**Product**
A stationary dual-arm collaborative robot: two seven-axis arms, each with a gripper. Machine builders fit it into their assembly cells, where it takes over two-handed work beside people.

**Volume and cost**
- 100 robots a year.
- Making cost at most €24,000, without the control cabinet.
- We are a machining and assembly shop. Tooling for any one piece may cost €3,000 at most.

**Work**
- 3 kg in each gripper, at any reach.
- Reach of at least 750 mm from the first bending joint of the shoulder to the tool flange.
- Both hands reach a point 400 mm in front of the robot's centre, level with the shoulders.
- Every axis turns at 180°/s or more.
- Repeatability of ±0.1 mm.
- Grippers take parts up to 35 mm wide with at least 50 N, and keep hold when power fails.

**Fit**
- The builder's pedestal has four M12 screws on a 55 mm square.
- The foot stays within 140 × 140 mm, sockets included and plugs excluded.
- Shoulder axis 300 to 380 mm above the pedestal.
- At most 50 kg without the cabinet.
- Tool flange to ISO 9409-1-63-4-M6, as customers also bring their own tools.
- Supply of 48 V DC, 700 W for both arms in normal duty, from a separate cabinet.

**Safety and surroundings**
- ISO 10218-1, with contact limits from ISO/TS 15066.
- People guide the arms by hand.
- An emergency stop holds both loaded arms without help from software.
- No cables along the outside of the arms.
- Indoors, up to 35 °C.

**Service**
- A failed joint can be exchanged at the customer's site with hand tools.

## Design

**What the shoulder has to hold**

The worst hold is an arm stretched out level with 3 kg between the fingers. I give the arm 360 mm from shoulder bend to elbow, 305 mm to the wrist and 180 mm to the flange. That makes 845 mm, and the pads lie about 85 mm further out. The load asks 3 × 9.81 × 0.93 = 27 N m. The arm beyond the shoulder bend should weigh about 11.5 kg with its centre near 0.42 m, which adds 47 N m. So J1 and J2 must be rated for about 75 N m.

The wrist bend, J6, sees 3 × 9.81 × 0.265 = 8 N m from the load and about 3 N m from the hand and gripper. The elbow is no wrist: the load alone gives it 17 N m.

I therefore want two sizes of joint, large for J1 to J4 and small for J5 to J7. One size throughout would be simpler to stock, but the bought units of a large joint weigh 0.87 kg more. Three of them at 0.55, 0.67 and 0.78 m would add 17 N m at the shoulder, and 92 N m is more than the large joint is rated for.

**A joint that shuts itself in**

Belts from motors in the shoulder would have to cross joints that twist by ±180°, so each joint holds its own drive. A planetary gear is cheaper than a strain wave gear, but one arcminute of backlash at 750 mm is already 0.22 mm. I take strain wave cup sets.

The motor sits in a closed link and can't shed much heat. The large one is a frameless 70 × 18 motor, rated at only 0.81 N m. With a ratio of 160 and 65 % efficiency it gives 0.81 × 160 × 0.65 = 84 N m. A ratio of 100 at the same efficiency would need 1.3 N m, and 2.6 times the copper loss. The price is speed: 180°/s is 30 rpm, so the motor turns at 4800 rpm. The small joint gives 0.25 × 100 × 0.70 = 17.5 N m against its 11, at 200°/s.

Tilting moments go through a crossed roller bearing with its rollers on 58 mm. Stretched sideways, the arm puts about 95 N m across J1. When J2 gives its peak of 157 N m, this rises to about 190. That is 2 × 190 / 0.058 = 6.6 kN on a bearing of 14 kN static capacity.

Spring-applied brakes sit on the motor shafts. The large one holds 1.1 × 160 = 176 N m, 2.3 times the worst hold. The emergency stop cuts both the drive rail and the rail that feeds brakes and gate drivers, so the arm stops without software. The controllers keep a third rail and go on counting turns.

A steel centre tube with an 11 mm bore turns with the output and runs back through the hollow rotor shaft. It carries the output encoder's ring and keeps the cables off the fast shaft. Encoders before and after the gear also show its wind-up, from which the controller senses touch and hand guiding.

**Links, seams and frame**

The links are curved hollow bends, 100 mm across at the large joints and 80 at the small. Milling can't reach round the bend from the mouths, and a die would break the €3,000 limit at 200 of each link a year. I have them sand cast in A356 with a core, with 4 mm walls that thicken to 7 at the mouths, and machine only the mouths and the rims under the caps. Most of the joint's own metalwork is turned from bar: housings in 6061, the output cup in 7075, shafts and tubes in 42CrMo4.

Each link is held on its joint by radial countersunk screws, ten M4 or six M3 on each side of the seam. At 3 N m an M4 pulls about 3.75 kN, so ten of them hold 10 × 3750 × 0.15 × 0.045 = 250 N m by friction, above the peak of 157. A green silicone band covers both the screws and the seam. A 3 mm pin in each half of a joint enters a notch in its link and sets the angle.

Both arms are the same arm, one turned half round. They stand on a T of 110 mm aluminium profile. A cast torso would look smoother, but it needs a pattern and heavy machining; profile is sawn, drilled and tapped. The column is 285 mm long, which puts the shoulder axis at 285 + 55 = 340 mm. The mounting faces are 200 mm apart, and J2 lies 255 mm beyond each.

**Cables that only twist**

Two supply pairs and a signal cable, each 2.8 mm thick, run from board to board through the centre tubes. Where they pass a joint, each is gripped by a printed guide in the board's hole and by a clip or guide at the next joint. The joint's turning then twists a free length of cable and doesn't pull at the crimps. At J6 and J7 the twist reaches 1600° a metre, so the cables' life has to be tested. J7 has its motor in the tool housing, so its board is next to the tool's two ports: a socket on the side, and sealed contacts in the flange that feed the gripper without a visible cable.

**A gripper that doesn't let go**

A motor with a plain gear train could be pushed open when power fails. I use an M5 screw with 0.8 mm lead. Its lead angle is about 3.3°, below the friction angle of greased steel on bronze, so it locks itself. The flat 24 V motor drives it through a 4 to 1 spur pair. A bronze nut with a rack on each side swings two steel wheels, and parallel links of stainless sheet keep the fingers level. I estimate 240 N on the nut. Each rack passes on 120 × 14.8 / 27.2 = 65 N at the finger, less a little friction in the pins, so about 62 N. With a friction of 0.5 on the rubber pads, two pads hold 62 N against the part's 29 N. That leaves (62 − 29) / 3 = 11 m/s² for moving and braking it; whether an emergency stop stays below that has to be worked out; if not, the grip must be stronger.

**Building and mending it**

Joints are built and run in on the bench. The frame is dowelled and screwed, then each arm grows from the shoulder outward: thread the cables, push the joint into its link, screw it, push on the next link, screw it, pull the band over. The green caps over J2, J4 and J6 snap off to reach their boards. The gripper comes off with four screws once its covers are removed.

**Check against the brief**

- Payload: met by calculation for a part held at its centre of mass, 84 N m against 75 at the shoulder and 17 against 11 at the wrist. In 35 °C air an arm may hold it outstretched for at most half the time, because of the heat (below).
- Reach: met, 845 mm against 750.
- Common point: met. It lies 535 mm from each J2, and the finger pads get there with J2 at 55° and J4 at 114°, inside their ±120°.
- Speed: to be tested. The ratios allow 180 and 200°/s. I estimate that the large motor then needs 46 of its 48 V, so a sagging supply will slow it. The cabinet must keep 46 V at the boards, or the motor needs a faster winding.
- Repeatability: to be tested. One encoder step is 0.01 mm at the flange.
- Gripper: opening met, 40 mm against 35. The 62 N and the hold without power are to be tested.
- Foot: met, 110 × 122 mm over the sockets, within 140 × 140. Shoulder height: met, 340 mm, between 300 and 380. The pedestal's screw pattern is met.
- Mass: met by estimate, about 45 kg against 50.
- Flange: the pattern, recess and dowel are met. The threads are only 7.5 mm deep, because the holes are blind, so a customer's screws must not reach in further.
- Power: to be tested. Lifting 3 kg at 1 m/s should take about 200 W an arm, which fits into 700 W. Each arm may draw up to 600 W, so the cabinet must keep both from doing so together.
- Emergency stop: the brakes have the torque; the whole chain is to be tested. ISO 10218-1: missed until the robot has the devices named in the next line.
- Contact limits and hand guiding: missed. The high ratio makes the rotor feel nearly as heavy as the stretched arm, which is the price of a cool motor. So the robot still needs, before release, a safety-rated monitor of speed and force that trips the emergency stop when an arm moves too fast or presses too hard beside people; its limits have to be worked out from ISO/TS 15066 with the rotors counted in, and will cost cycle time. Both encoders of a joint share one reader and one board, so a second channel has to be worked out too. The model still lacks this monitor, and also the enabling switch and emergency stop near the hand that ISO 10218-1 asks for hand guiding. How far the controller can make the rotors feel lighter has to be worked out as well.
- Heat: to be tested. At full rated torque a large joint sheds about 26 W through some 0.8 W/K, which puts its shell near 67 °C in 35 °C air. That is too hot to guide by hand: ISO 13732-1 puts the burn limit at 48 °C for a touch of ten minutes. So each large joint has a thermistor on its motor housing's flange, where the motor's heat passes on to the shell. At 48 °C, or with a broken lead, its board has the controller trip the emergency stop, and the arm stops on its brakes. The controller must limit long holds before that. In 35 °C air the shell may shed only 0.8 × 13 = 10 W, while 75 N m make 26 × (75 / 84)² = 21 W, so heavy work needs pauses for at least half the time. Whether the machine builders' cycles allow them is still to be asked; if not, the large joints need better cooling. The test must show how far the shell still warms after a stop, and how much hotter than the thermistor it gets in fast work, when the gear heats it too; the trip is then set lower by as much.
- No outside cables: met on the arms.
- Exchange on site: to be tested. The notches leave 0.04 mm of play in each half of a joint, up to 1.5 mm at the flange from J2, so fine work needs a new zero afterwards.
- Cost, and the tooling for each link: not costed. Sand castings, sawn profile, turned parts and one arm used twice serve it. Before release, quotes for the fourteen joints' bought units, together with all other pieces and the shop's work, must be set against the €24,000, and quotes for each link's pattern and core box against the €3,000.

design.py (build123d, millimetres) builds the pieces and their assembly, and ends with product, the parts list, where each made piece names the folder of its shop programs. Part 1 of 4:

FILE: design.py
import functools
import math
from types import SimpleNamespace

from build123d import *


# ---------------------------------------------------------------- axes
SHOULDER_HEIGHT = 496.6  # J1 above the work; the column is bolted onto a pedestal
SHOULDER = 255  # mounting face to J2
UPPER_ARM = 360  # J2 to J4
FOREARM = 305  # J4 to J6
HAND = 180  # J6 to the tool flange
SEAM_1, SEAM_3, SEAM_5, SEAM_7 = 118, 168, 193, 112  # seams of the in-line joints, from the mounting face, J2, J4 and J6
SEAM_BEND = 11  # the seams of J2, J4 and J6 lie so far off the arm's centre line
POSE = {"Right": (21, -83, 20, -64.5, -67, 22.5, 21), "Left": (-22, 69.5, -7.5, 61, 67.5, -29, 12)}
LIMITS = (180, 120, 180, 120, 180, 120, 360)  # kept by the controller, which also keeps the arms off the column and each other
PAYLOAD = 3

# ---------------------------------------------------------------- frame
PROFILE = 110  # square aluminium profile of column and crosshead
PROFILE_PITCH = 55  # between its slots, and between its core holes
PROFILE_SLOT = [(6, 55), (6, 50), (10, 50), (10, 43), (6, 38.5)]  # half a T-slot: across it, and from the profile's middle
PROFILE_VOID = [(11, 49), (11, 17), (17, 11), (49, 11)]  # a quarter of the hollow that carries the cables
PROFILE_EDGE, PROFILE_FILLET = 3, 1
PROFILE_SCREW, PROFILE_THREAD = 12, 30
COLUMN_LENGTH = 285
CROSSHEAD_LENGTH = 150
CROSSHEAD_SINK, CROSSHEAD_BORE = 73, 25  # the counterbores, which open two windows in the floor of each upper slot
CROSSHEAD_WAY = 20  # cable hole over the column
FRAME_DOWELS, DOWEL_SLOT = [(47.5, 47.5), (-47.5, -47.5)], 1  # in the profile's corners at each joint of the frame; the second enters a slot so much longer than wide
INLET_HEIGHTS = (40, 80)  # one socket for each arm in the column's back
INLET_THREAD, INLET_PITCH = 16, 1.5
PLATE_D, PLATE_WIDE, PLATE_T, PLATE_EDGE = 190, 152, 25, 0.5
PLATE_SINK, PLATE_WAY = 16, 32  # counterbores and cable hole
FOOT_PILOT, FOOT_PILOT_DEEP = 104, 3
FOOT_CIRCLE, FOOT_SCREW, FOOT_THREAD, FOOT_DOWEL = 117, 8, 17, 6
BASE_D, BASE_FLANGE, BASE_FLARE = 136, 16, (12, 25)  # flange, where its 45 degree flare begins, and the flare's two radii
BASE_POCKET, BASE_FLOOR = 15, 10

# ---------------------------------------------------------------- joint modules: (large, small); z from the seam toward the motor
# The small motor, ball bearings, O-rings, clips and screws are stock sizes. The other units are ordered to these drawings, as their makers supply robot builders:
# gear sets with stock teeth but their own flanges and a hollow cam (the large one of the high-torque type), the large motor with the stock stack and rotor
# but a faster winding with flatter ends, output bearings, thin brakes and encoder sets. Their ratings are scaled from the nearest stock sizes
MODULE = dict(
    name=("Large", "Small"),
    tube=(100, 80),  # outside of the links at the joint
    band=(21, 17),  # width of the green band
    bore=(90, 70),  # seat of the module in both links
    link_screw=(4, 3),  # radial screws on each side of the seam, under the band; at 3 and 1.3 N m they draw the link onto its seat
    link_screw_z=(5.8, 4.8),
    link_screw_angles=(tuple(range(45, 316, 30)), (45, 90, 150, 210, 270, 315)),  # the wide gap leaves a driver room beside the link's tube
    gear=(25, 17),  # strain wave cup set
    ratio=(160, 100),
    gear_torque=(87, 24),
    pitch_d=(63.5, 43.2),
    spline_z=(9.5, 8),  # seat of the circular spline
    spline_w=(10, 6.5),
    spline_screws=(12, 6),
    spline_screw_l=(25, 20),
    o_ring=(68, 48),
    boss_d=(40, 30),  # output boss of the flexspline
    boss_t=(3, 2),
    boss_bore=(20, 14),
    boss_circle=(30, 22),
    boss_screws=(8, 6),
    boss_screw=(5, 4),  # class 12.9, at 9 and 4.5 N m
    boss_screw_l=(30, 20),
    boss_pin_l=(24, 16),  # a spring pin behind every second screw, through flexspline, bearing and cup
    nose_d=(76, 56),  # gear housing's nose and crossed roller bearing
    nose_bore=(65, 45),
    roller_d=(58, 38),
    outer_t=(12, 6),
    inner_t=(13.5, 10),
    bearing_grip=(8.5, 6),  # the outer ring under its screws' heads
    bearing_screw_l=(16, 12),
    bearing_kn=(14, 5),
    cup_seat=(20, 16),  # output cup
    cup_d=(82, 63),
    cup_floor=(6, 4),  # at the wall, from where it thickens to the hub
    cup_hub=(11.5, 6.5),
    stator_d=(70, 50),  # frameless motor
    stack=(18, 8),
    stack_z=(26, 22),
    rotor_z=(24, 21),
    hub_z=(26, 21.5),  # the rotor's seat on its shaft begins clear of the front bearing
    coil=(4.5, 4),
    gap_d=(51, 35),
    rotor_bore=(40, 26),
    motor_torque=(0.81, 0.25),  # continuous; the large one is rated for the shut link
    motor_amps=(8, 2.4),  # r.m.s. at that torque: the windings give it up to full speed on 48 V
    brake_d=(64, 48),  # its magnet is an unbroken ring round the rear bearing, 16.5 x 4.5 or 8.5 x 6.5 in section, with 30 or 25 mm2 of coil
    brake_bore=(31, 31),
    brake_t=(9.5, 11),
    brake_torque=(1.1, 0.5),
    carrier_angles=((90, 238, 312), (75, 198, 312)),  # the screws of brake and board carrier
    notches=(dict(motor=6, brake=5), dict(motor=6, brake=3)),  # ways of the leads through the housing's rim; the small brake's leaves a wall to the next flute
    rated=(84, 17),  # the motor's torque through the gear, at 65 and 70 % efficiency
    peak=(157, 40),
    speed=(180, 200),
)
SEAM_GAP = 0.3  # each link stops so far short of the seam
BAND_GROOVE, BAND_ROOM = 1, 0.5  # the groove that two links form for the band: its depth, and the room at each side
BAND_T, BAND_STRETCH = 2, 0.02  # the band is drawn as cut, flush with the links; stretched on, it stands 1 proud
WEAR_T = 0.15  # the band grips the motor's link, and slips on a PTFE strip round the other
SLIDE = 0.05  # play of a pilot, off the shaft
TIGHT = 0.02  # interference of a pressed hub
LEAD_IN = 0.5
LINK_SCREW_L, LINK_SCREW_SUNK = 10, 0.25
CLOCK_PIN, CLOCK_PIN_L, CLOCK_PIN_IN, CLOCK_PIN_Z, CLOCK_ANGLE = 3, 8, 4.5, 3, 15  # a radial pin in each half of a module enters a notch in its link
CLOCK_NOTCH = (CLOCK_PIN + 0.04, 5)  # width, and depth from the seam
BOSS_PIN, CUP_CORNER = 3, 0.8
NOSE_Z, BOSS_Z, REGISTER = -13, -12.5, 1.5
BEARING_SCREWS = 6
WALL, SHIELD_T, FLANGE_T, CLAMP_T = 2, 2.5, 4, 2
COIL_ROOM, TROUGH_R = 1, 2  # air round the end windings, and the corners of the trough that leaves it in the large shield
O_RING_CORD, O_RING_GROOVE = 1, (1.5, 0.75)
SHAFT_D, SHAFT_BORE, SHAFT_SHOULDER = 17, 14, 19.5
HUB_FLATS = 15.7  # in the wave generator; the brake disc, which slides, has more play
SHAFT_FLATS = HUB_FLATS - SLIDE
GREASE_SEAL, SEAL_HUB = (13, 19, 3), (24, 3.5)  # G 13 x 19 x 3, and the wave generator's hub that holds it
ROTOR_BEARING = (17, 19.9, 26, 5)  # 6803: bore, inner ring, outside, width
BEARING_BOSS, BEARING_LIP, LIP_T = 32, 22, 0.8
SHAFT_SEAT, BEARING_SEAT = SHAFT_D + 0.005, ROTOR_BEARING[2]  # k5 in the inner rings; K6 round the front outer ring, H6 round the floating one
BOND_RELIEF = (0.1, 2.2)  # the front seat's mouth is so much wider, so deep, for the retaining compound; the land behind it centres the bearing
REAR_WALL, REAR_BOSS, REAR_RIM = 1.5, 30, 5  # the motor housing behind the windings: floor, boss and rim of the brake's pocket
WAVE_WASHER, WASHER_PRESS = (21.4, 25.6, 0.3, 1.4), 0.3  # inside, outside, sheet, working height; it is drawn so much higher, and is 3.2 when free
AIR_GAP, ROTOR_OVER = 0.6, 4  # the rotor is so much longer than the stack
ROTOR_HOLES = (6, 7, 29.5)  # lightening holes of the large shaft: count, size, circle
CENTRE_TUBE_D, CENTRE_TUBE_BORE = GREASE_SEAL[0], 11
LINER_T, LINER_OUT, LINER_FLARE = 0.25, 1, 2.5  # nylon in the centre tube: wall, how far it stands out, radius of its bell mouth. Each plug of the harness passes through
BRAKE_COLLAR, BRAKE_PILOT, BRAKE_PLATE, BRAKE_DISC = 1.5, 1, 1.2, 1.6  # the collar is clamped between motor housing and carrier, and the brake centres both
DISC_HUB = (20.6, 23, 2.8)  # its nose, the sleeve that clears the encoder ring, and its length on the flats
CARRIER_T, CARRIER_BORE, CARRIER_LUG = 2.5, 37.2, (-26, 50)  # the board's carrier and heat sink; between these angles it reaches out under the cable clip
CARRIER_SCREW, CARRIER_SCREW_L, CARRIER_SINK = 2.5, 8, 1.5
BOARD_CIRCLE, BOARD_ANGLES, BOARD_BOSS = 44, (90, 212, 320), (6, 3)  # carrier and board go on one way only
HEAT_LAND = (-17.5, 8.5, -20, -15.5, 1)  # under the six FETs: x from and to, y from and to, height
HEAT_PAD = 1.25  # as cut; the FETs press it to 1
HEAT_SENSOR, HEAT_ANGLE, HEAT_LEAD = (4, 6, 2.5), 255, (-14.5, -35.2)  # a large joint's thermistor, between two screws on the motor housing's flange: size, place, and where its lead rises
CABLE_FLAT, RIM_FLATS = 33.5, (0, 153, 180, 207)  # on the large module's rim: the harness goes down beside the first, and the others clear the elbow's throat
# The encoders are one matched inductive set: two rings, whose tracks lie in the carrier's bore, and a reader on the carrier.
# Each ring is centred by a pilot and screwed onto a fine thread until its lip lies on the end face, with weak thread lock
MOTOR_TRACK, OUTPUT_TRACK, ENCODER_GAP, RUNNING_GAP = (28, 36), 25, 0.6, 0.7
RING_LIP, RING_THREAD, RING_RUN_OUT, RING_PILOT, RING_PITCH, RING_PLAY = 0.4, 1.8, 0.8, 1, 0.5, 0.02
RING_SEAT = RING_THREAD + RING_RUN_OUT + RING_PILOT
MOTOR_RING_HUB, OUTPUT_RING_HUB = 19.6, 16
TUBE_END = 0.8  # over the carrier's face
SHAFT_END = TUBE_END - RING_SEAT - RUNNING_GAP - RING_LIP
READER_D, READER_T, READER_EAR, READER_ANGLES = 40, 1, 5.5, (155, 338)
READER_CONTACTS = ((-3.6, 12.6), (6.3, 5.2))  # the block of spring contacts that presses on pads under the board: place and size
SPACER = (3.2, 6, 2)
BOARD_D, BOARD_HOLE, BOARD_FLAT, BOARD_T = 58, 15, 23.5, 1.6
# Connectors on the board: kind, middle of the mouth, the way it faces. No plug enters a socket of another kind
CONNECTORS = dict(supply=(8, 7.6, 2), signal=(9.8, 6.1, 2), motor=(16, 7.6, 2), brake=(6.8, 6.1, 2), gripper=(15.8, 6.1, 2), tool=(6, 5.4, 3.2))  # width, depth, height
PLUGS = dict(inner_a=("supply", (-9.5, -5.2), 0), inner_b=("supply", (-9.5, 5.2), 0), inner_signal=("signal", (3.5, 9.5), -90),
             outer_a=("supply", (22, -5.2), 0), outer_b=("supply", (22, 5.2), 0), outer_signal=("signal", (18, 16.4), 0),
             motor=("motor", (-4.5, -21.5), -90), brake=("brake", (9.5, -21.5), -90))
# The harness ends on J7's board, which has the tool's two ports in place of the outer plugs
TOOL_PLUGS = {name: plug for name, plug in PLUGS.items() if not name.startswith("outer")} | dict(socket=("tool", (25.5, -5.5), 0), contacts=("tool", (21.5, 14.4), 0))
BOARD_PLUGS = [PLUGS] * 6 + [TOOL_PLUGS]


def module(i):
    m = SimpleNamespace(**{key: both[i] for key, both in MODULE.items()})
    m.seat = m.tube - 2 * BAND_GROOVE  # under the band
    m.band_bore = round(m.seat * (1 - BAND_STRETCH), 1)
    m.spline_d, m.spline_circle = m.bore - 2 * WALL, m.bore - 10
    m.bearing_circle = (m.nose_d + m.nose_bore) / 2
    m.shield_z = m.spline_z + m.spline_w
    m.motor_z = m.shield_z + SHIELD_T
    m.collar_z = m.motor_z + 2
    m.floor_z = BOSS_Z - m.inner_t
    m.front_bearing_z = m.shield_z + LIP_T
    m.coil_d = (m.gap_d + 2.6, m.stator_d - 4)
    m.trough_d = (m.coil_d[0] - 2 * COIL_ROOM, m.coil_d[1] + 2 * COIL_ROOM)
    m.trough_z, m.wall_z = m.stack_z - m.coil - COIL_ROOM, m.stack_z + m.stack + m.coil + COIL_ROOM
    m.rotor_end = m.rotor_z + m.stack + ROTOR_OVER
    m.rear_bearing_z = m.rotor_end + 1.6
    m.washer_z = m.rear_bearing_z + ROTOR_BEARING[3]
    m.rear_z = m.washer_z + WAVE_WASHER[3] + 1
    m.can_d, m.carrier_circle = m.brake_d + 2 * REAR_RIM, m.brake_d + REAR_RIM
    m.pocket_z = m.wall_z + REAR_WALL
    m.brake_z = m.pocket_z + 0.5
    m.brake_top = m.brake_z + m.brake_t
    m.carrier_z = m.brake_top - BRAKE_PILOT
    m.rim_z = m.carrier_z - BRAKE_COLLAR
    m.top_z = m.brake_top + CARRIER_T
    m.board_z = m.top_z + BOARD_BOSS[1]
    m.tube_end, m.shaft_end = m.top_z + TUBE_END, m.top_z + SHAFT_END
    m.disc_z = m.shaft_end - RING_SEAT - 0.4 - DISC_HUB[2]
    m.boss_pin_angles = [(2 * k + 0.5) * 360 / m.boss_screws for k in range(m.boss_screws // 2)]
    m.coil_r = (m.stator_d + m.gap_d) / 4
    return m


LARGE, SMALL = module(0), module(1)

# ---------------------------------------------------------------- links
# A link's barrel stands on the z axis, mouth down, and its tube runs along x. Its sections fan round the bend, each from the throat
# to the heel: throat x, z, heel x, z, half width, how much wider toward the heel, how full. The skin is the smooth mean of these rows.
LINKS = {
    "shoulder": dict(barrel=(LARGE, "motor"), tube=(LARGE, "output"), length=SHOULDER - SEAM_1, cap=(48.7, 12, -45, 39, 41, 36), rows=[
        (50, 2, -50, 28, 50, 0, 0), (51, 7, -51, 60, 50, 0, 0), (54, 9, -20, 72, 49, 0.06, 0.1), (58, 8, 18, 70, 45, 0.1, 0.1),
        (64, 3, 54, 52, 39, 0.1, 0.1), (72, -9, 74, 49, 41, 0, 0), (87, -24, 89, 50, 45, 0, 0), (96, -51, 102, 50, 48, 0, 0)]),
    "upper arm": dict(barrel=(LARGE, "output"), tube=(LARGE, "output"), length=SEAM_3, cap=None, rows=[
        (50, 24, -49, 38, 49, 0, 0), (52, 29, -40, 64, 47, 0, 0), (56, 31, -9, 74, 44, 0.06, 0.1), (62, 31, 30, 70, 40, 0.1, 0.1),
        (72, 24, 66, 63, 38, 0.1, 0.1), (95, 7, 93, 59, 41, 0, 0), (112, -18, 111, 56, 46, 0, 0), (125, -46, 129, 51, 49, 0, 0)]),
    "elbow": dict(barrel=(LARGE, "output"), tube=(LARGE, "motor"), length=UPPER_ARM - SEAM_3, cap=None, rows=[
        (50, 24, -49, 40, 49, 0, 0), (52, 29, -37, 68, 49, 0, 0), (56, 31, -6, 81, 49, 0.06, 0.1), (63, 28, 31, 77, 47, 0.1, 0.1),
        (75, 15, 70, 68, 43, 0.1, 0.1), (99, -13, 101, 60, 45, 0, 0), (123, -41, 126, 55, 48, 0, 0), (150, -50, 150, 51, 50, 0, 0)]),
    "forearm": dict(barrel=(LARGE, "motor"), tube=(SMALL, "motor"), length=SEAM_5, cap=(50, 15.5, -46, 42, 41, 36), rows=[
        (50, 3, -50, 28, 50, 0, 0), (51, 7, -51, 61, 50, 0, 0), (54, 10, -19, 76, 48, 0.06, 0.1), (59, 9, 19, 78, 44, 0.1, 0.1),
        (69, 1, 61, 55, 36, 0.1, 0.1), (95, -13, 92, 42, 36, 0, 0), (122, -30, 119, 40, 38, 0, 0), (149, -41, 148, 40, 40, 0, 0)]),
    "wrist": dict(barrel=(SMALL, "motor"), tube=(SMALL, "output"), length=FOREARM - SEAM_5, cap=(36.7, 7, -31.5, 39, 34.5, 31), rows=[
        (40, 2, -38, 21, 40, 0, 0), (41, 6, -35, 51, 40, 0.03, 0), (43, 8, -13, 64, 41, 0.07, 0.1), (47, 8, 15, 61, 39, 0.1, 0.1),
        (51, 5, 40, 42, 35, 0.1, 0.1), (59, -5, 57, 40, 36, 0, 0), (68, -20, 69, 40, 39, 0, 0), (75, -40, 81, 40, 40, 0, 0)]),
    "hand": dict(barrel=(SMALL, "output"), tube=(SMALL, "output"), length=SEAM_7, cap=None, rows=[
        (40, 24, -40, 34, 39, 0, 0), (41, 27, -35, 56, 38, 0.03, 0), (43, 30, -9, 64, 39, 0.08, 0.1), (47, 29, 22, 61, 39, 0.1, 0.1),
        (52, 22, 48, 55, 39, 0.1, 0.1), (60, 2, 62, 48, 40, 0, 0), (65, -22, 72, 43, 40, 0, 0), (71, -41, 83, 40, 40, 0, 0)]),
}
# cap: height and slope of its joint face
LINK_WALL, MOUTH_WALL, MOUTH_STOCK = 4, 7, 3  # as cast
DECK_T, DECK_FILLET, DECK_LIP, DECK_GROOVE = 5.5, 3, 2, (1, 2.5)  # rim under a cap, and the groove that its catches snap into
CAP_WALL, CAP_PLAY = 2, 0.15
LIP_SPAN, LIP_THICK = (-27, 24), 2  # the two lips that set a cap in its opening: from x, to x, and how thick
CATCH_ANGLES, CATCH_WIDE, CATCH_BARB = (70, 115, 245, 290), 12, 0.7  # the barbs on them: in over 22 degrees, out over 45
CAP_KEY = (6, 1.5)  # a round rib on one lip, and its notch, so that a cap goes on one way only: the notch's diameter and depth
PRY_NOTCH = (8, 0.8)  # in the cap's rim at the heel

# ---------------------------------------------------------------- tool end: ISO 9409-1-63-4-M6
TOOL_LENGTH = HAND - SEAM_7
TOOL_END_T, TOOL_ROOM, TOOL_RIM = 8, 72, (55, 10)  # the end wall is thicker outside this circle
TOOL_CIRCLE, TOOL_SCREW, TOOL_DOWEL, TOOL_RECESS, TOOL_RECESS_DEEP = 63, 6, 6, 40, 6
TOOL_THREAD, TOOL_DOWEL_DEEP = 7.5, 7
TOOL_CLOCK = -75  # the flange's pattern, from the socket
TOOL_SEAMS = ((5, 0.6, 0.4), (13, 1.5, 1))  # the two lines round the flange: from its face, width, depth
TOOL_SOCKET_Z, TOOL_SOCKET_THREAD, TOOL_SOCKET_PITCH, TOOL_SOCKET_FACE = 44, 10, 0.75, (16, 39)  # it stands on a flat: its width, and its place from the axis
DOWEL_ANGLE, CONTACT_ANGLE, CONTACT_D = -90, -112.5, 7  # on the flange's circle: its one dowel, and the sealed contacts that feed the gripper
CONTACT_COLLAR, CONTACT_KEY, CONTACT_SUNK = (9, 2), (3.2, 6.5), 0.3  # each insert's collar; its key, which points to the axis: width, reach; the pads lie so far under the flange's face
GRIPPER_CLOCK = {"Right": 0, "Left": -90}  # set by which of the frame's two places has the dowel and the contacts

# ---------------------------------------------------------------- gripper: z from the flange, the fingers open along x
GRIP_D, GRIP_RIM, GRIP_PILOT = 84, (-9, 1.5), 3  # the skirt over the flange: from, to; so much of it centres the gripper
GRIP_BASE_T, GRIP_TOP, GRIP_CHEEK_X, GRIP_CHEEK_Y = 10, 44, 25, 12.5
GRIP_NOTCH_X, GRIP_NOTCH_Z, GRIP_NOTCH_R = (27, 36), 5, (5.5, 3.5)  # the cranks' ears swing into these two steps
WHEEL_W, BAR_T, BAR_PLAY = 7, 3, 0.2
GRIP_SLOT = WHEEL_W / 2 + BAR_T + BAR_PLAY  # half the room between the cheeks
CRANK_PIVOT, BAR_PIVOT, THROW = (20, 26), (8.5, 40), (8, 26)  # the parallel linkage
CRANK_HUB, CRANK_WIDE, CRANK_EAR, BAR_WIDE = 21, 9, (37, -8), 8
CRANK_PIN, BAR_PIN, PIVOT_PIN_L, WHEEL_PIN, WHEEL_PIN_CIRCLE = 5, 4, 24, 3, 14
PIN_TIGHT, PIN_FREE = -0.02, 0.03
FINGER_FACE, FINGER_ROOT, FINGER_TIP, TOE_IN = 11, 71, 98, 0.4  # the face leans in by what the pins' play lets it splay
FINGER_TOE = round(FINGER_FACE - (FINGER_TIP - FINGER_ROOT) * math.tan(math.radians(TOE_IN)), 2)
FINGER = [(FINGER_TOE, FINGER_TIP), (FINGER_FACE, FINGER_ROOT), (14, 59), (28, 44.5), (35, 51.5), (23, FINGER_ROOT), (14.5, FINGER_TIP)]
FINGER_RADII = (1, 6, 6, 4.5, 4.5, 12, 1.5)
PAD, PAD_T = (25, 13), 2  # rubber on each finger's face
GRIP_OPEN = 28  # swing of the cranks: out to a gap of 40, and in until the pads meet
GRIP_SHUT = round(math.degrees(math.atan2(*THROW) + math.asin((FINGER_TOE - PAD_T - THROW[0]) / math.hypot(*THROW))), 1)
# The drive: motor, spur pair, a lead screw that locks itself (3.3 degrees), and a nut with a rack for each crank's wheel; all greased with MoS2.
# The motor's 0.025 N m give 240 N on the nut and 62 N a pad
WHEEL_MODULE, WHEEL_TEETH, RACK_TEETH = 0.8, 37, (-3, 2)  # the racks' first and last tooth, counted from the pivots' height
WHEEL_R, RACK_PITCH = WHEEL_MODULE * WHEEL_TEETH / 2, math.pi * WHEEL_MODULE
RACK_X, NUT_RIB, NUT_PLAY = CRANK_PIVOT[0] - WHEEL_R, 6, 0.1  # the ribs run between the cheeks, and keep the nut from turning
LEAD_SCREW, LEAD, JOURNAL, SCREW_COLLAR, SCREW_RELIEF = 5, 0.8, 4, 7.5, (3.9, 1.5)
SCREW_TAIL, SCREW_TAIL_L = 3, 3.5  # its thread for the nut that clamps spur gear and inner ring against the collar
SCREW_BEARING, SCREW_BEARING_SEAT, SCREW_BEARING_LIP = (5, 8.5, 16, 5), 15.99, 13  # 625, its N7 seat, and the lip that takes the thrust of gripping
CIRCLIP_T, CIRCLIP_GROOVE, CIRCLIP_EDGE = 1, (16.8, 1.1), 1.2  # DIN 472 16 x 1, which takes the thrust of opening
SPUR_MODULE, SPUR_TEETH, PINION_TEETH, SPUR_W, SPUR_Z, SPUR_FLAT = 0.5, 80, 20, 2.5, 0.4, 1.5
SPUR_ROOM, PINION_ROOM, SPUR_ROOM_DEEP, SPUR_HUB = 42.5, 25, 3.4, 7
SCREW_BEARING_Z = SPUR_ROOM_DEEP + CIRCLIP_EDGE + CIRCLIP_GROOVE[1]
COLLAR_Z = SCREW_BEARING_Z + SCREW_BEARING[3]
GRIP_BOSS_X, GRIP_BOSS_Z = 10, COLLAR_Z + 1  # the floor between the cheeks is raised round the bearing
PRESSURE_ANGLE, BACKLASH = 20, 0.06
GRIP_RATIO = math.pi * 2 * WHEEL_R / LEAD * SPUR_TEETH / PINION_TEETH  # motor to crank
GRIP_MOTOR_Y = SPUR_MODULE * (SPUR_TEETH + PINION_TEETH) / 2
GRIP_MOTOR, GRIP_MOTOR_PILOT, GRIP_MOTOR_CIRCLE = (22, 19), (10, 1.5), 17  # a stock flat motor, without gearhead or electronics
BRIDGE_WIDE, BRIDGE_T, BRIDGE_TENON = 8, 3, 1
GRIP_SCREW, GRIP_SCREW_L, GRIP_SCREW_Y = 2.5, 10, 9.2
# The motor's ribbon, 8 wide, crosses the jaws' slot under the base, taped into a channel that the flange closes. It is slid sideways into a slit at each end
RIBBON_X, RIBBON_CHANNEL, RIBBON_SLIT = -30, (9.5, 2), (9.5, 3)  # width and depth; from the middle, and width
GRIP_BOARD, GRIP_BOARD_Z, GRIP_BOARD_SCREWS = (48, 19), 20, [(13, -6), (-5, 6)]  # it stands on the cheek opposite the motor
GRIP_PLUGS = dict(supply=("signal", (15.5, 3.4), 0), motor=("gripper", (-15.5, 0), 180))
COVER_WALL, COVER_PLAY, COVER_KNEE, COVER_RIDGE, COVER_SCOOP = 2, 0.2, 20, (33, 35), 31.5  # the dome rises to a ridge (r, z), and is scooped out inside it
COVER_PAD = (28, 45, 22, 5)  # the boss over the motor: width and place of its face, where its top slopes off, bevel of its sides
COVER_BLENDS = (4, 2)  # radii on the ridge and on the boss's edges
COVER_SCREW_ANGLES, COVER_SCREW_Z, COVER_SCREW_SUNK = (34, 146), 5.8, 0.15

# ---------------------------------------------------------------- harness
# Two supply pairs (AWG 20) and the signal cable (four of AWG 24) are loose, finely stranded ETFE cores without a jacket, so that each core twists by itself,
# over the whole way from one board's grip to the next: 1600 degrees a metre at most (J6 and J7), 2 % shear at its skin. Plug, finish, lane in a link, place in the centre tube
HARNESS = (("a", "red rubber", -3.2, (0.4, -1.6)), ("b", "red rubber", 3.2, (0.4, 1.6)), ("signal", "violet rubber", 0, (3.5, 0)))
HARNESS_D, BEND = 2.8, 3.2  # bend radius in diameters
MOTOR_LEAD, BRAKE_LEAD, RIBBON = 1.8, 1.3, 1  # flat leads, by their thickness
CABLE_WAYS = {  # corners (x, z) of the harness in each link
    "shoulder": [(90, 0), (62, 31), (36, 42.5)], "upper arm": [(0, 57), (62, 50), (118, 0)], "elbow": [(100, 36), (55, 52), (0, 60)],
    "forearm": [(36, 42.5), (75, 29), (108, 31)], "wrist": [(70, 0), (38, 27)], "hand": [(0, 51), (58, 39), (73, 0)]}
HARNESS_HIGH = 2  # a cable lies so high over the board at its inner plug
OUTER_BEND_X = dict(Large=dict(a=36.5, b=36.5, signal=35.4), Small=dict(a=35.5, b=35.5, signal=32))  # where it turns off the module's rim, behind its outer plug
GUIDE_WALL, GUIDE_PLAY, GUIDE_RIM, GUIDE_BARB, GUIDE_SLIT = 1.2, 0.1, (17.6, 1), (15.9, 0.9), 3  # the guide that is snapped into the board's hole; it comes out when its slit is pinched
GUIDE_GRIP, GUIDE_LIP, GUIDE_SWEEP = 0.2, 0.8, 40  # its saddles are so much tighter than the cables, reach so far past their middles, and so far round the bend
CLIP_D, CLIP_WALL, CLIP_FOOT, CLIP_ANGLES = (58.4, 66.4), 1.6, 2, (-21, 45)  # the clip behind the outer plugs: its foot on the carrier, and its two screws
CLIP_HIGH, CLIP_GRIP, CLIP_ROOF = 1.5, 3.5, 0.9  # it holds the cables so high over the board, over this length

# ---------------------------------------------------------------- standard parts: every screw goes in with medium thread lock
PITCH = {2: 0.4, 2.5: 0.45, 3: 0.5, 4: 0.7, 5: 0.8, 6: 1, 8: 1.25, 12: 1.75}
CLEAR = {2: 2.4, 2.5: 2.9, 3: 3.4, 4: 4.5, 5: 5.5, 6: 6.6, 8: 9, 12: 13.5}
CAP_HEAD = {2.5: (4.5, 2), 3: (5.5, 2.5), 4: (7, 3), 5: (8.5, 4), 6: (10, 5), 8: (13, 6), 12: (18, 10)}  # ISO 4762: head, key
SUNK_HEAD = {2.5: (5.6, 1.5), 3: (6.72, 2), 4: (8.96, 2.5)}  # ISO 10642
COUNTERBORE = {2.5: 5, 3: 6, 12: 20}
REAMER_ROOM = 1  # a blind pin hole is drilled so much deeper than it is reamed

UP = (Align.CENTER, Align.CENTER, Align.MIN)
DOWN = (Align.CENTER, Align.CENTER, Align.MAX)
FLIP = Rot(180, 0, 0)


# ================================================================ helpers
def outline(corners):
    """The points (r, z) of a turned outline, from its corners (diameter, z) or (diameter, z, chamfer)."""
    points, out = [Vector(c[0] / 2, c[1]) for c in corners], []
    for i, (corner, p) in enumerate(zip(corners, points)):
        ends = [p + (points[k % len(points)] - p).normalized() * corner[2] for k in (i - 1, i + 1)] if len(corner) > 2 else [p]
        out += [(q.X, q.Y) for q in ends]
    return out


def section(corners):
    """The half section of a turned outline, ready to revolve about z."""
    return Face(Wire.make_polygon([(r, 0, z) for r, z in outline(corners)]))


def ring(inside, outside, z0, z1, edge=0):
    tail = (edge,) if edge else ()
    bore = tail if inside else ()
    return [(inside, z0, *bore), (outside, z0, *tail), (outside, z1, *tail), (inside, z1, *bore)]


def circle(d, z, angles):
    """Places on a bolt circle; a number of angles is evenly spaced from x."""
    angles = [360 * k / angles for k in range(angles)] if isinstance(angles, int) else angles
    return [Rot(0, 0, a) * Pos(d / 2, 0, z) for a in angles]


def radial(d, z, angles):
    """Places round a cylinder, their z pointing outward."""
    return [place * Rot(0, 90, 0) for place in circle(d, z, angles)]


def spline_places(m, z):
    return circle(m.spline_circle, z, m.spline_screws)


def drilled_depth(d, depth):
    return depth + 3 * PITCH[d]


@functools.cache
def tapped(d, depth):
    """The room of a blind tapped hole below its mouth, with the drill's run-out and point."""
    core, end = round(d - PITCH[d], 1), drilled_depth(d, depth)
    return Solid.revolve(section([(0, 1), (d, 1), (d, -depth), (core, -depth), (core, -end), (0, -end - 0.18 * core)]), 360, Axis.Z)


def reamed(d, depth, tip=0.18):
    """The room of a blind pin hole below its mouth; the drill's point is so many diameters long."""
    drill, end = round(d - 0.2, 1), depth + REAMER_ROOM
    return Solid.revolve(section([(0, 1), (d, 1), (d, -depth), (drill, -depth), (drill, -end), (0, -end - tip * drill)]), 360, Axis.Z)


@functools.cache
def countersunk(d, depth):
    """The room of a countersunk screw whose head's top lies at the origin."""
    head, hole = SUNK_HEAD[d][0], CLEAR[d]
    return Solid.revolve(section([(0, 1), (head + 0.9, 1), (head + 0.9, 0.45), (hole, (hole - head) / 2), (hole, -depth), (0, -depth)]), 360, Axis.Z)


def rounded(points, radii):
    """A face through the points, each corner rounded by its radius."""
    radii = radii if isinstance(radii, (list, tuple)) else [radii] * len(points)
    points, arcs = [Vector(*p) for p in points], []
    for i, (p, r) in enumerate(zip(points, radii)):
        a, b = ((points[k % len(points)] - p).normalized() for k in (i - 1, i + 1))
        half = math.radians(a.get_angle(b)) / 2
        arcs.append((p + a * r / math.tan(half), p + (a + b).normalized() * (r / math.sin(half) - r), p + b * r / math.tan(half)))
    edges = []
    for arc, after, r in zip(arcs, arcs[1:] + arcs[:1], radii):
        edges += ([Edge.make_three_point_arc(*arc)] if r else []) + [Edge.make_line(arc[2], after[0])]
    face = Face(Wire(edges))
    return face if face.normal_at().Z > 0 else -face


def turned(point, angle):
    v = Vector(*point).rotate(Axis.Z, angle)
    return (round(v.X, 6), round(v.Y, 6))


# ================================================================ standard parts
def make_cap_screw(d, length):
    head, key = CAP_HEAD[d]
    with BuildPart() as screw:
        revolve(section([(0, -length), (d, -length, 0.12 * d), (d, 0), (head, 0), (head, d, 0.1 * d), (0, d)]), Axis.Z)
        with BuildSketch(Plane.XY.offset(d)):
            RegularPolygon(key / 2, 6, major_radius=False)
        extrude(amount=-0.55 * d, mode=Mode.SUBTRACT)
    return screw.part


def make_countersunk_screw(d, length):
    head, key = SUNK_HEAD[d]
    with BuildPart() as screw:
        revolve(section([(0, -length), (d, -length, 0.1 * d), (d, (d - head) / 2), (head, 0), (0, 0)]), Axis.Z)
        with BuildSketch():
            RegularPolygon(key / 2, 6, major_radius=False)
        extrude(amount=-0.44 * d, mode=Mode.SUBTRACT)
    return screw.part


def make_button_screw(length):  # ISO 7380 M3
    with BuildPart() as screw:
        revolve(section([(0, -length), (3, -length, 0.36), (3, 0), (5.7, 0), (5.7, 0.25), (5.2, 0.66), (2.6, 1.65), (0, 1.65)]), Axis.Z)
        with BuildSketch(Plane.XY.offset(1.65)):
            RegularPolygon(1, 6, major_radius=False)
        extrude(amount=-1, mode=Mode.SUBTRACT)
    return screw.part


def make_pan_screw(length):  # ISO 7045 M2
    with BuildPart() as screw:
        revolve(section([(0, -length), (2, -length, 0.24), (2, 0), (4, 0), (4, 0.72), (2.4, 1.6), (0, 1.6)]), Axis.Z)
        with BuildSketch(Plane.XY.offset(1.6)):
            Rectangle(2, 0.5)
            Rectangle(0.5, 2)
        extrude(amount=-0.9, mode=Mode.SUBTRACT)
    return screw.part


def make_thin_nut():  # ISO 4035 M3
    with BuildPart() as nut:
        revolve(section([(3, 0), (6.4, 0, 0.45), (6.4, 1.5, 0.45), (3, 1.5)]), Axis.Z)
        with BuildSketch():
            RegularPolygon(5.5 / 2, 6, major_radius=False)
        extrude(amount=1.5, mode=Mode.INTERSECT)
    return nut.part


WASHER = (3.2, 7, 0.5)  # ISO 7089 M3


def make_washer():
    with BuildPart() as washer:
        revolve(section(ring(WASHER[0], WASHER[1], 0, WASHER[2])), Axis.Z)
    return washer.part


def make_circlip():  # as it sits in its groove
    r = CIRCLIP_GROOVE[0] / 2
    with BuildPart() as clip:
        with BuildSketch():
            Circle(r)
            with Locations((0.4, 0)):
                Circle(r - 1.6, mode=Mode.SUBTRACT)
            with Locations(*circle(2 * r - 3.9, 0, (-35, 35))):
                Circle(1.8)
                Circle(0.85, mode=Mode.SUBTRACT)
            Polygon((0, 0), turned((2 * r, 0), -22), turned((2 * r, 0), 22), align=None, mode=Mode.SUBTRACT)
        extrude(amount=CIRCLIP_T)
    return clip.part


def make_dowel(d, length):
    with BuildPart() as pin:
        revolve(section(ring(0, d, 0, length, 0.1 * d)), Axis.Z)
    return pin.part


def raceway(d, width):
    """Corners of the balls' track in an inner ring of diameter d."""
    return [(d, width / 2 - 0.9), (d - 0.8, width / 2 - 0.4), (d - 0.8, width / 2 + 0.4), (d, width / 2 + 0.9)]


def make_inner_ring(bearing):
    corners = ring(bearing[0], bearing[1], 0, bearing[3], 0.25)
    with BuildPart() as inner:
        revolve(section(corners[:2] + raceway(bearing[1], bearing[3]) + corners[2:]), Axis.Z)
    return inner.part


def make_outer_ring(bearing):
    _, inner, outside, width = bearing
    with BuildPart() as outer:  # with its balls and seals
        revolve(section([(inner + 0.1, 0.3), (inner + 1.5, 0.3), (inner + 1.5, 0), (outside, 0, 0.25), (outside, width, 0.25), (inner + 1.5, width),
                         (inner + 1.5, width - 0.3), (inner + 0.1, width - 0.3), *raceway(inner + 0.1, width)[::-1]]), Axis.Z)
    return outer.part


def make_o_ring(m):
    with BuildPart() as seal:
        Torus((m.o_ring + O_RING_CORD) / 2, O_RING_CORD / 2)
    return seal.part


def make_wave_washer():
    inside, outside, sheet, high = WAVE_WASHER
    turns, wave = [math.radians(10 * i) for i in range(36)], (high + WASHER_PRESS - sheet) / 2
    rims = [Edge.make_spline([(d / 2 * math.cos(a), d / 2 * math.sin(a), wave + wave * math.cos(3 * a)) for a in turns], periodic=True) for d in (inside, outside)]
    with BuildPart() as washer:
        extrude(Face.make_surface_from_curves(*rims), amount=sheet, dir=(0, 0, 1))
    return washer.part


def make_spring_pin(length):  # ISO 8752, as fitted
    with BuildPart() as pin:
        revolve(section([(BOSS_PIN - 1.2, 0), (BOSS_PIN, 0, 0.3), (BOSS_PIN, -length, 0.3), (BOSS_PIN - 1.2, -length)]), Axis.Z)
        with Locations((0, -BOSS_PIN / 2, 0)):
            Box(0.36, BOSS_PIN, length, align=DOWN, mode=Mode.SUBTRACT)
    return pin.part


def make_grease_seal():  # its back is z = 0; the lip is drawn as it sits on the tube
    _, outside, wide = GREASE_SEAL
    lip = CENTRE_TUBE_D - SLIDE
    with BuildPart() as seal:
        revolve(section([(lip + 1.5, 0), (outside, 0, 0.3), (outside, -wide), (outside - 1.6, -wide), (outside - 1.6, -1), (lip + 2.2, -1),
                         (lip + 1, 0.2 - wide), (lip, 0.7 - wide), (lip, 0.9 - wide)]), Axis.Z)
    return seal.part


def make_spacer():
    with BuildPart() as spacer:
        revolve(section(ring(SPACER[0], SPACER[1], 0, SPACER[2])), Axis.Z)
    return spacer.part


def contact_collar(play=0.0):
    """The outline of an insert's collar with its key."""
    wide, reach = CONTACT_KEY
    with BuildSketch(mode=Mode.PRIVATE) as collar:
        Circle(CONTACT_COLLAR[0] / 2 - play)
        SlotCenterPoint((wide / 4 - reach / 2, 0), (0, 0), wide - 2 * play)
        fillet(collar.vertices().filter_by_position(Axis.X, -CONTACT_COLLAR[0] / 2, 0), 0.5 + play)
    return collar.face()


def contact_seat():
    """The room of an insert, from the face on which the two meet."""
    with BuildPart(mode=Mode.PRIVATE) as seat:
        Cylinder((CONTACT_D + PIN_TIGHT) / 2, GRIP_BASE_T, align=UP)
        extrude(contact_collar(), amount=CONTACT_COLLAR[1], dir=(0, 0, 1))
    return seat.part


def make_tool_contact(springs):
    """One half of the contacts between flange and gripper, whose faces meet at z = 0: flat pads, or sprung pins, drawn pressed in.
    It goes in from that face, one way only, and the pins press its collar onto the seat."""
    with BuildPart() as half:
        revolve(section(ring(0, CONTACT_D, CONTACT_SUNK, GRIP_BASE_T if springs else TOOL_RIM[1], 0.3)), Axis.Z)
        extrude(Pos(0, 0, CONTACT_SUNK) * contact_collar(SLIDE), amount=CONTACT_COLLAR[1] - CONTACT_SUNK, dir=(0, 0, 1))
        with BuildSketch(Plane.XY.offset(CONTACT_SUNK)):
            with Locations(*circle(3.6, 0, 4)):
                Circle(0.45 if springs else 0.95)
                if not springs:
                    Circle(0.8, mode=Mode.SUBTRACT)
        extrude(amount=-2 * CONTACT_SUNK if springs else 0.5, mode=Mode.ADD if springs else Mode.SUBTRACT)
    return half.part


def make_connector(kind):
    """A latching wire-to-board socket with its keyed plug in it; the mouth is at the origin and faces x."""
    wide, deep, high = CONNECTORS[kind]
    with BuildPart() as pair:
        Box(deep, wide, high, align=(Align.MAX, Align.CENTER, Align.MIN))
        with Locations((0, 0, high)):
            Box(2, wide - 4, 0.5, align=(Align.MAX, Align.CENTER, Align.MAX), mode=Mode.SUBTRACT)  # the plug, between its latches
    return pair.part


def make_panel_socket(thread, tail, flange, nose, high):
    """A round socket that screws into a wall; its flange seats on z = 0."""
    with BuildPart() as socket:
        revolve(section([(0, -tail), (thread, -tail, 0.5), (thread, 0), (nose, 0), (nose, high, 0.4), (nose - 2, high), (nose - 2, 0.5), (nose - 4.6, 0.5),
                         (nose - 4.6, high - 0.5), (0, high - 0.5)]), Axis.Z)
        with BuildSketch():
            RegularPolygon(flange / 2, 6, major_radius=False)
            Circle(nose / 2, mode=Mode.SUBTRACT)
        extrude(amount=high / 2)
        with Locations(*circle(nose * 0.33, high, 4)):
            Cylinder(nose / 20, high - 1, align=DOWN, mode=Mode.SUBTRACT)  # contacts
    return socket.part


# ================================================================ bought units of a joint, each drawn at its place in the module
def shaft_section(bore, across):
    """The bore of a hub that sits on the rotor shaft's two flats."""
    return (Face(Wire.make_circle(bore / 2)) & Face.make_rect(2 * SHAFT_D, across)).face()


def make_circular_spline(m):
    with BuildPart() as spline:  # the fine teeth are drawn as a smooth face
        revolve(section(ring(m.pitch_d + 0.1, m.spline_d, m.spline_z, m.shield_z, 0.3)), Axis.Z)
        with Locations(*spline_places(m, m.shield_z)):
            Hole(CLEAR[3] / 2)
    return spline.part


def make_flexspline(m):
    d, t = m.pitch_d - 0.4, 0.012 * m.pitch_d
    with BuildPart() as cup:
        revolve(section([(m.boss_bore, BOSS_Z), (m.boss_d, BOSS_Z), (m.boss_d, BOSS_Z + t / 2), (d - t, BOSS_Z + t / 2, 3.5 * t), (d - t, m.spline_z - t),
                         (d, m.spline_z), (d, m.shield_z - 0.3), (d - 3 * t, m.shield_z - 0.3), (d - 3 * t, BOSS_Z + 1.5 * t, 3 * t), (m.boss_d, BOSS_Z + 1.5 * t),
                         (m.boss_d, BOSS_Z + m.boss_t), (m.boss_bore, BOSS_Z + m.boss_t, 0.3)]), Axis.Z)
        with Locations(*circle(m.boss_circle, 0, m.boss_screws)):
            Hole(CLEAR[m.boss_screw] / 2)
        with Locations(*circle(m.boss_circle, 0, m.boss_pin_angles)):
            Hole(BOSS_PIN / 2)
    return cup.part


def make_wave_generator(m):
    """It is pressed onto the round of the shaft, up to the front bearing, and so has no play."""
    top, balls, gap, (hub, long) = m.shield_z - 0.5, 0.82 * m.pitch_d, 0.056 * m.pitch_d, SEAL_HUB
    with BuildPart() as cam:  # its ellipse of a few tenths is drawn round
        revolve(section([(0, m.spline_z), (GREASE_SEAL[1], m.spline_z), (GREASE_SEAL[1], m.spline_z - long, 0.3), (hub, m.spline_z - long, 0.3), (hub, m.spline_z),
                         (0.95 * m.pitch_d, m.spline_z, 0.3), (0.95 * m.pitch_d, top), (balls + gap, top), (balls + gap, top - 1), (balls - gap, top - 1),
                         (balls - gap, top), (SHAFT_SHOULDER, top), (SHAFT_SHOULDER, m.front_bearing_z), (0, m.front_bearing_z)]), Axis.Z)
        extrude(shaft_section(SHAFT_SEAT - TIGHT, HUB_FLATS), amount=m.motor_z, dir=(0, 0, 1), mode=Mode.SUBTRACT)
    return cam.part


def make_roller_outer_ring(m):
    low, pilot = NOSE_Z - m.outer_t, m.nose_bore - 0.02
    with BuildPart() as outer:
        revolve(section([(m.roller_d + 0.1, low), (m.nose_d, low, 0.3), (m.nose_d, NOSE_Z), (pilot, NOSE_Z), (pilot, NOSE_Z + REGISTER, 0.3),
                         (pilot - 3, NOSE_Z + REGISTER), (pilot - 3, NOSE_Z), (m.roller_d + 0.1, NOSE_Z)]), Axis.Z)
        with Locations(*circle(m.bearing_circle, NOSE_Z, BEARING_SCREWS)):
            Hole(CLEAR[3] / 2)
        with Locations(*circle(m.bearing_circle, NOSE_Z - m.bearing_grip, BEARING_SCREWS)):
            Cylinder(COUNTERBORE[3] / 2, m.outer_t, align=DOWN, mode=Mode.SUBTRACT)
    return outer.part


def make_roller_inner_ring(m):
    with BuildPart() as inner:
        revolve(section([(m.boss_bore, m.floor_z), (m.roller_d, m.floor_z, 0.5), (m.roller_d, NOSE_Z), (m.boss_d, NOSE_Z), (m.boss_d, BOSS_Z), (m.boss_bore, BOSS_Z)]), Axis.Z)
        with Locations(*circle(m.boss_circle, 0, m.boss_screws)):
            Hole(CLEAR[m.boss_screw] / 2)
        with Locations(*circle(m.boss_circle, 0, m.boss_pin_angles)):
            Hole(BOSS_PIN / 2)
    return inner.part

def make_stator(m):
    with BuildPart() as stack:
        revolve(section(ring(m.gap_d, m.stator_d, m.stack_z, m.stack_z + m.stack, 0.25)), Axis.Z)
        with Locations(*circle(m.gap_d, m.stack_z, range(10, 360, 20))):
            Box(2.4, 1.2, m.stack, align=UP, mode=Mode.SUBTRACT)  # slot mouths between the teeth
    return stack.part


def make_windings(m):
    with BuildPart() as windings:
        for z in (m.stack_z - m.coil, m.stack_z + m.stack):
            revolve(section(ring(*m.coil_d, z, z + m.coil, 0.25 * m.coil)), Axis.Z)
    return windings.part


def make_rotor(m):
    with BuildPart() as rotor:
        revolve(section(ring(m.rotor_bore, m.gap_d - 2 * AIR_GAP, m.rotor_z, m.rotor_end, 0.3)), Axis.Z)
    return rotor.part


def lead_flat(m):
    """The y of the flat on the brake's collar and on the carrier, where the leads come up."""
    return -m.brake_d / 2 - 1


def rim_outline(m):
    """The outline of the brake's collar: round like the motor, with its flats."""
    with BuildSketch(mode=Mode.PRIVATE) as rim:
        Circle(m.can_d / 2)
        with Locations(*circle(2 * CABLE_FLAT, 0, RIM_FLATS), *circle(-2 * lead_flat(m), 0, [-90])):
            Rectangle(REAR_RIM, m.can_d, align=(Align.MIN, Align.CENTER), mode=Mode.SUBTRACT)
    return rim.face()


def make_brake_body(m):
    """From the motor: magnet with coil and springs, armature, the disc's room, and the end plate. Its screws pass the collar only."""
    d, room = m.brake_d - SLIDE, m.brake_top - BRAKE_PLATE
    with BuildPart() as body:
        revolve(section([(m.brake_bore, m.brake_z, 0.3), (d, m.brake_z, LEAD_IN), (d, m.rim_z), (m.can_d, m.rim_z), (m.can_d, m.carrier_z), (d, m.carrier_z),
                         (d, m.brake_top, 0.3), (m.brake_bore, m.brake_top)]), Axis.Z)
        revolve(section(ring(0, m.brake_d - 3, room - BRAKE_DISC - 2 * SLIDE, room)), Axis.Z, mode=Mode.SUBTRACT)
        extrude(rim_outline(m), amount=m.top_z, dir=(0, 0, 1), mode=Mode.INTERSECT)
        with Locations(*circle(m.carrier_circle, m.carrier_z, m.carrier_angles)):
            Hole(CLEAR[CARRIER_SCREW] / 2)
    return body.part


def make_brake_disc(m):
    (nose, sleeve, long), high, clear = DISC_HUB, m.brake_top - BRAKE_PLATE - SLIDE, MOTOR_RING_HUB + 0.6
    low, step, lining, inside, outside = high - BRAKE_DISC, m.disc_z + long, BRAKE_DISC / 4, m.brake_d - 14, m.brake_d - 4
    with BuildPart() as disc:
        revolve(section([(0, m.disc_z), (nose, m.disc_z), (nose, step - 1), (sleeve, step + 0.2), (sleeve, low + lining), (inside, low + lining),
                         (inside, high - lining), (clear, high - lining), (clear, step), (0, step)]), Axis.Z)
        revolve(section(ring(inside, outside, low, high)), Axis.Z)
        extrude(shaft_section(SHAFT_D + SLIDE, HUB_FLATS + SLIDE), amount=m.top_z, dir=(0, 0, 1), mode=Mode.SUBTRACT)
    return disc.part


def ring_bore(end, bore, thread, seat):
    """Corners down the bore of an encoder ring that lies on the end of a tube: lip, thread and pilot."""
    pilot = end - RING_SEAT + RING_PILOT
    return [(bore + 0.5, end + RING_LIP), (bore + 0.5, end), (thread, end), (thread, end - RING_THREAD), (thread + 0.3, end - RING_THREAD), (thread + 0.3, pilot),
            (seat + RING_PLAY, pilot), (seat + RING_PLAY, end - RING_SEAT, 0.15)]


def make_motor_encoder_ring():  # z = 0 is the carrier's face
    (inside, outside), face, lip = MOTOR_TRACK, -ENCODER_GAP, SHAFT_END + RING_LIP
    under, well = RUNNING_GAP - CARRIER_T, OUTPUT_RING_HUB + 2 * RUNNING_GAP
    with BuildPart() as dish:
        revolve(section([*ring_bore(SHAFT_END, SHAFT_BORE, SHAFT_D, SHAFT_SEAT), (MOTOR_RING_HUB, SHAFT_END - RING_SEAT), (MOTOR_RING_HUB, lip), (inside + 1.6, lip, 0.3),
                         (inside + 1.6, under), (outside, under), (outside, face), (inside, face), (inside, -CARRIER_T), (well, -CARRIER_T), (well, lip)]), Axis.Z)
        with Locations(*circle(OUTPUT_TRACK - 1, 0, 2)):
            Hole(1)  # for a pin spanner
    return dish.part


def make_output_encoder_ring():
    hub, face, under = OUTPUT_RING_HUB, -ENCODER_GAP, RUNNING_GAP - CARRIER_T
    with BuildPart() as disc:
        revolve(section([*ring_bore(TUBE_END, CENTRE_TUBE_BORE, CENTRE_TUBE_D, CENTRE_TUBE_D - SLIDE), (hub, TUBE_END - RING_SEAT), (hub, under), (OUTPUT_TRACK, under),
                         (OUTPUT_TRACK, face), (hub, face), (hub, TUBE_END + RING_LIP)]), Axis.Z)
        with Locations(*circle(hub - 1, face, 2)):
            Box(1, hub, 3, align=(Align.MIN, Align.CENTER, Align.MIN), mode=Mode.SUBTRACT)  # flats for a spanner
    return disc.part


def make_encoder_reader():
    """Centred and clocked by the carrier's three bosses."""
    at, size = READER_CONTACTS
    with BuildPart() as reader:
        with BuildSketch():
            Circle(READER_D / 2)
            with Locations((0, HEAT_LAND[3] + 0.3)):
                Rectangle(READER_D, READER_D, align=(Align.CENTER, Align.MAX), mode=Mode.SUBTRACT)
            with Locations(*circle(BOARD_CIRCLE, 0, READER_ANGLES)):
                Circle(READER_EAR / 2)
                Rectangle(READER_EAR, READER_EAR, align=(Align.MAX, Align.CENTER))
                Circle(CLEAR[2] / 2, mode=Mode.SUBTRACT)
            with Locations(*circle(BOARD_CIRCLE, 0, BOARD_ANGLES)):
                Circle(BOARD_BOSS[0] / 2 + 2 * SLIDE, mode=Mode.SUBTRACT)
            Circle(OUTPUT_RING_HUB / 2 + RUNNING_GAP, mode=Mode.SUBTRACT)
        extrude(amount=READER_T)
        with Locations((*at, READER_T)):
            Box(*size, BOARD_BOSS[1] - READER_T, align=UP)
    return reader.part


def make_heat_pad():
    x0, x1, y0, y1, high = HEAT_LAND
    with BuildPart() as pad:
        with Locations((x0, y0, high)):
            Box(x1 - x0, y1 - y0, HEAT_PAD, align=Align.MIN)
    return pad.part


def heat_sensor_place(m):
    return circle(m.spline_circle, m.motor_z + FLANGE_T, [HEAT_ANGLE])[0]


def make_heat_sensor():
    """Lies where the motor's heat passes on to the shell."""
    with BuildPart() as sensor:
        Box(*HEAT_SENSOR, align=UP)
    return sensor.part


def make_liner(m):
    """Keeps the cables off the steel of the centre tube, and off its mouth."""
    r, mouth = (CENTRE_TUBE_BORE - SLIDE) / 2, m.floor_z - 4 - LINER_OUT
    with BuildPart() as liner:
        with BuildSketch(Plane.XZ):
            with BuildLine():
                wall = Line((r, m.tube_end + RING_LIP), (r, mouth))
                JernArc(wall @ 1, wall % 1, LINER_FLARE - LINER_T, 75)
                offset(amount=LINER_T, side=Side.RIGHT)
            make_face()
        revolve(axis=Axis.Z)
    return liner.part


# ================================================================ made pieces of a joint
def gear_housing_outline(m):
    d = m.bore - SLIDE
    return [(m.nose_bore, NOSE_Z, 0.3), (m.nose_d, NOSE_Z, 0.3), (m.nose_d, SEAM_GAP), (d, SEAM_GAP, 0.3), (d, m.collar_z, LEAD_IN),
            (m.spline_d, m.collar_z, LEAD_IN), (m.spline_d, m.spline_z), (m.nose_bore, m.spline_z, 0.3)]


def bearing_thread(m):
    return m.bearing_screw_l - m.bearing_grip + 1


def link_thread(m):
    return LINK_SCREW_L + LINK_SCREW_SUNK - (m.seat - m.bore) / 2 + 1.25


def clock_pin_place(m, half):
    """Where the pin that clocks one half of a module leaves it. The output's half is seen from its own link, like the motor's."""
    return (Location() if half == "motor" else FLIP) * radial(m.bore, CLOCK_PIN_Z, [CLOCK_ANGLE])[0]


def seal_groove(m, z):
    """The section of an O-ring's groove, from z upward; there is one on each face of the circular spline, inside its screws."""
    (wide, deep), middle = O_RING_GROOVE, m.o_ring + O_RING_CORD
    return section(ring(middle - wide, middle + wide, z, z + deep))


def o_ring_heights(m):
    sunk = O_RING_GROOVE[1] - O_RING_CORD / 2
    return m.spline_z - sunk, m.shield_z + sunk


def make_gear_housing(m):
    with BuildPart() as housing:
        revolve(section(gear_housing_outline(m)), Axis.Z)
        revolve(seal_groove(m, m.spline_z - O_RING_GROOVE[1]), Axis.Z, mode=Mode.SUBTRACT)
        with Locations(*spline_places(m, m.spline_z)):
            Cylinder(1.5, m.spline_z, align=DOWN, mode=Mode.SUBTRACT)  # M3 through
        with Locations(*[place * FLIP for place in circle(m.bearing_circle, NOSE_Z, BEARING_SCREWS)]):
            add(tapped(3, bearing_thread(m)), mode=Mode.SUBTRACT)
        with Locations(*radial(m.bore, m.link_screw_z, m.link_screw_angles)):
            add(tapped(m.link_screw, link_thread(m)), mode=Mode.SUBTRACT)
        with Locations(clock_pin_place(m, "motor")):
            add(reamed(CLOCK_PIN + PIN_TIGHT, CLOCK_PIN_IN, 0.3), mode=Mode.SUBTRACT)
    return housing.part


def output_cup_outline(m):
    d, back, hub = m.bore - SLIDE, m.floor_z - m.cup_floor, m.floor_z - m.cup_hub
    return [(m.boss_bore, hub, LEAD_IN), (m.boss_d + 2, hub), (m.cup_d, back, 1.5), (m.cup_d, -m.cup_seat), (d, -m.cup_seat, LEAD_IN),
            (d, -SEAM_GAP, 0.3), (m.nose_d + 1, -SEAM_GAP, LEAD_IN), (m.nose_d + 1, m.floor_z, CUP_CORNER), (m.boss_bore, m.floor_z, LEAD_IN)]


def make_output_cup(m):
    with BuildPart() as cup:
        revolve(section(output_cup_outline(m)), Axis.Z)
        with Locations(*circle(m.boss_circle, m.floor_z, m.boss_screws)):
            Hole(m.boss_screw / 2)  # tapped through
        with Locations(*circle(m.boss_circle, m.floor_z, m.boss_pin_angles)):
            Hole(BOSS_PIN / 2)
        with Locations(*radial(m.bore, -m.link_screw_z, m.link_screw_angles)):
            Cylinder(m.link_screw / 2, 16, mode=Mode.SUBTRACT)  # tapped through
        with Locations(clock_pin_place(m, "output")):
            Cylinder((CLOCK_PIN + PIN_TIGHT) / 2, 16, mode=Mode.SUBTRACT)
    return cup.part


def centre_tube_outline(m):
    low, seat, top, pilot, d = m.floor_z - 4, BOSS_Z + m.boss_t, m.tube_end, m.boss_bore - 0.03, CENTRE_TUBE_D - SLIDE
    return [(CENTRE_TUBE_BORE, low, LEAD_IN), (pilot, low, LEAD_IN), (pilot, seat), (m.boss_d, seat, 0.3), (m.boss_d, seat + CLAMP_T, 0.3), (d, seat + CLAMP_T),
            (d, top, 0.3), (CENTRE_TUBE_BORE, top, 0.2)]


def make_centre_tube(m):
    """Centres flexspline, bearing and cup, is their washer, runs in the grease seal, guards the cables and carries the output encoder's ring."""
    with BuildPart() as tube:
        revolve(section(centre_tube_outline(m)), Axis.Z)
        with Locations(*circle(m.boss_circle, 0, m.boss_screws)):
            Hole(CLEAR[m.boss_screw] / 2)
    return tube.part


def shield_outline(m):
    top, (wider, deep) = m.front_bearing_z + ROTOR_BEARING[3] - 0.3, BOND_RELIEF
    return [(BEARING_LIP, m.shield_z), (m.spline_d, m.shield_z, LEAD_IN), (m.spline_d, m.motor_z, 0.3), (BEARING_BOSS, m.motor_z), (BEARING_BOSS, top, 0.3),
            (BEARING_SEAT + wider, top, 0.3), (BEARING_SEAT + wider, top - deep + 0.2), (BEARING_SEAT, top - deep), (BEARING_SEAT, m.front_bearing_z), (BEARING_LIP, m.front_bearing_z)]


def make_shield(m):
    """Keeps the gear's grease from the motor. The front bearing is bonded into it, and takes the wave generator's thrust both ways."""
    with BuildPart() as shield:
        revolve(section(shield_outline(m)), Axis.Z)
        if m is LARGE:  # trough for the end winding
            with BuildSketch(Plane.XZ) as trough:
                Polygon(*outline(ring(*m.trough_d, m.trough_z, m.stack_z)), align=None)
                fillet(trough.vertices(), TROUGH_R)
            revolve(axis=Axis.Z, mode=Mode.SUBTRACT)
        revolve(seal_groove(m, m.shield_z), Axis.Z, mode=Mode.SUBTRACT)
        with Locations(*spline_places(m, m.motor_z)):
            Hole(CLEAR[3] / 2)
    return shield.part


def motor_housing_outline(m):
    """As turned: the brake's pocket is milled down from here, round the bearing's boss."""
    seat, stack_end, flange = BEARING_SEAT, m.stack_z + m.stack, m.motor_z + FLANGE_T
    return [(m.stator_d + SLIDE, m.motor_z, LEAD_IN), (m.spline_d, m.motor_z, LEAD_IN), (m.spline_d, flange, 0.3), (m.can_d, flange), (m.can_d, m.rim_z, 0.3),
            (m.brake_d, m.rim_z, 0.3), (m.brake_d, m.rear_z), (BEARING_LIP, m.rear_z, 0.3), (BEARING_LIP, m.rear_z - 1), (seat, m.rear_z - 1), (seat, m.rear_bearing_z, 0.3),
            (m.stator_d - 2, m.rear_bearing_z), (m.stator_d - 2, stack_end), (m.stator_d + SLIDE, stack_end)]


def lead_notches(m):
    """Width of each notch, the middle of its round end, and its floor."""
    x = PLUGS["brake"][1][0]
    return [(m.notches["motor"], PLUGS["motor"][1][0], -m.coil_r - 1.5, m.wall_z - 1.5), (m.notches["brake"], x, 2 - math.sqrt(m.brake_d**2 / 4 - x**2), m.brake_z)]


CARRIER_THREAD = CARRIER_SCREW_L - (CARRIER_T + BRAKE_PILOT + BRAKE_COLLAR - CARRIER_SINK) + 1
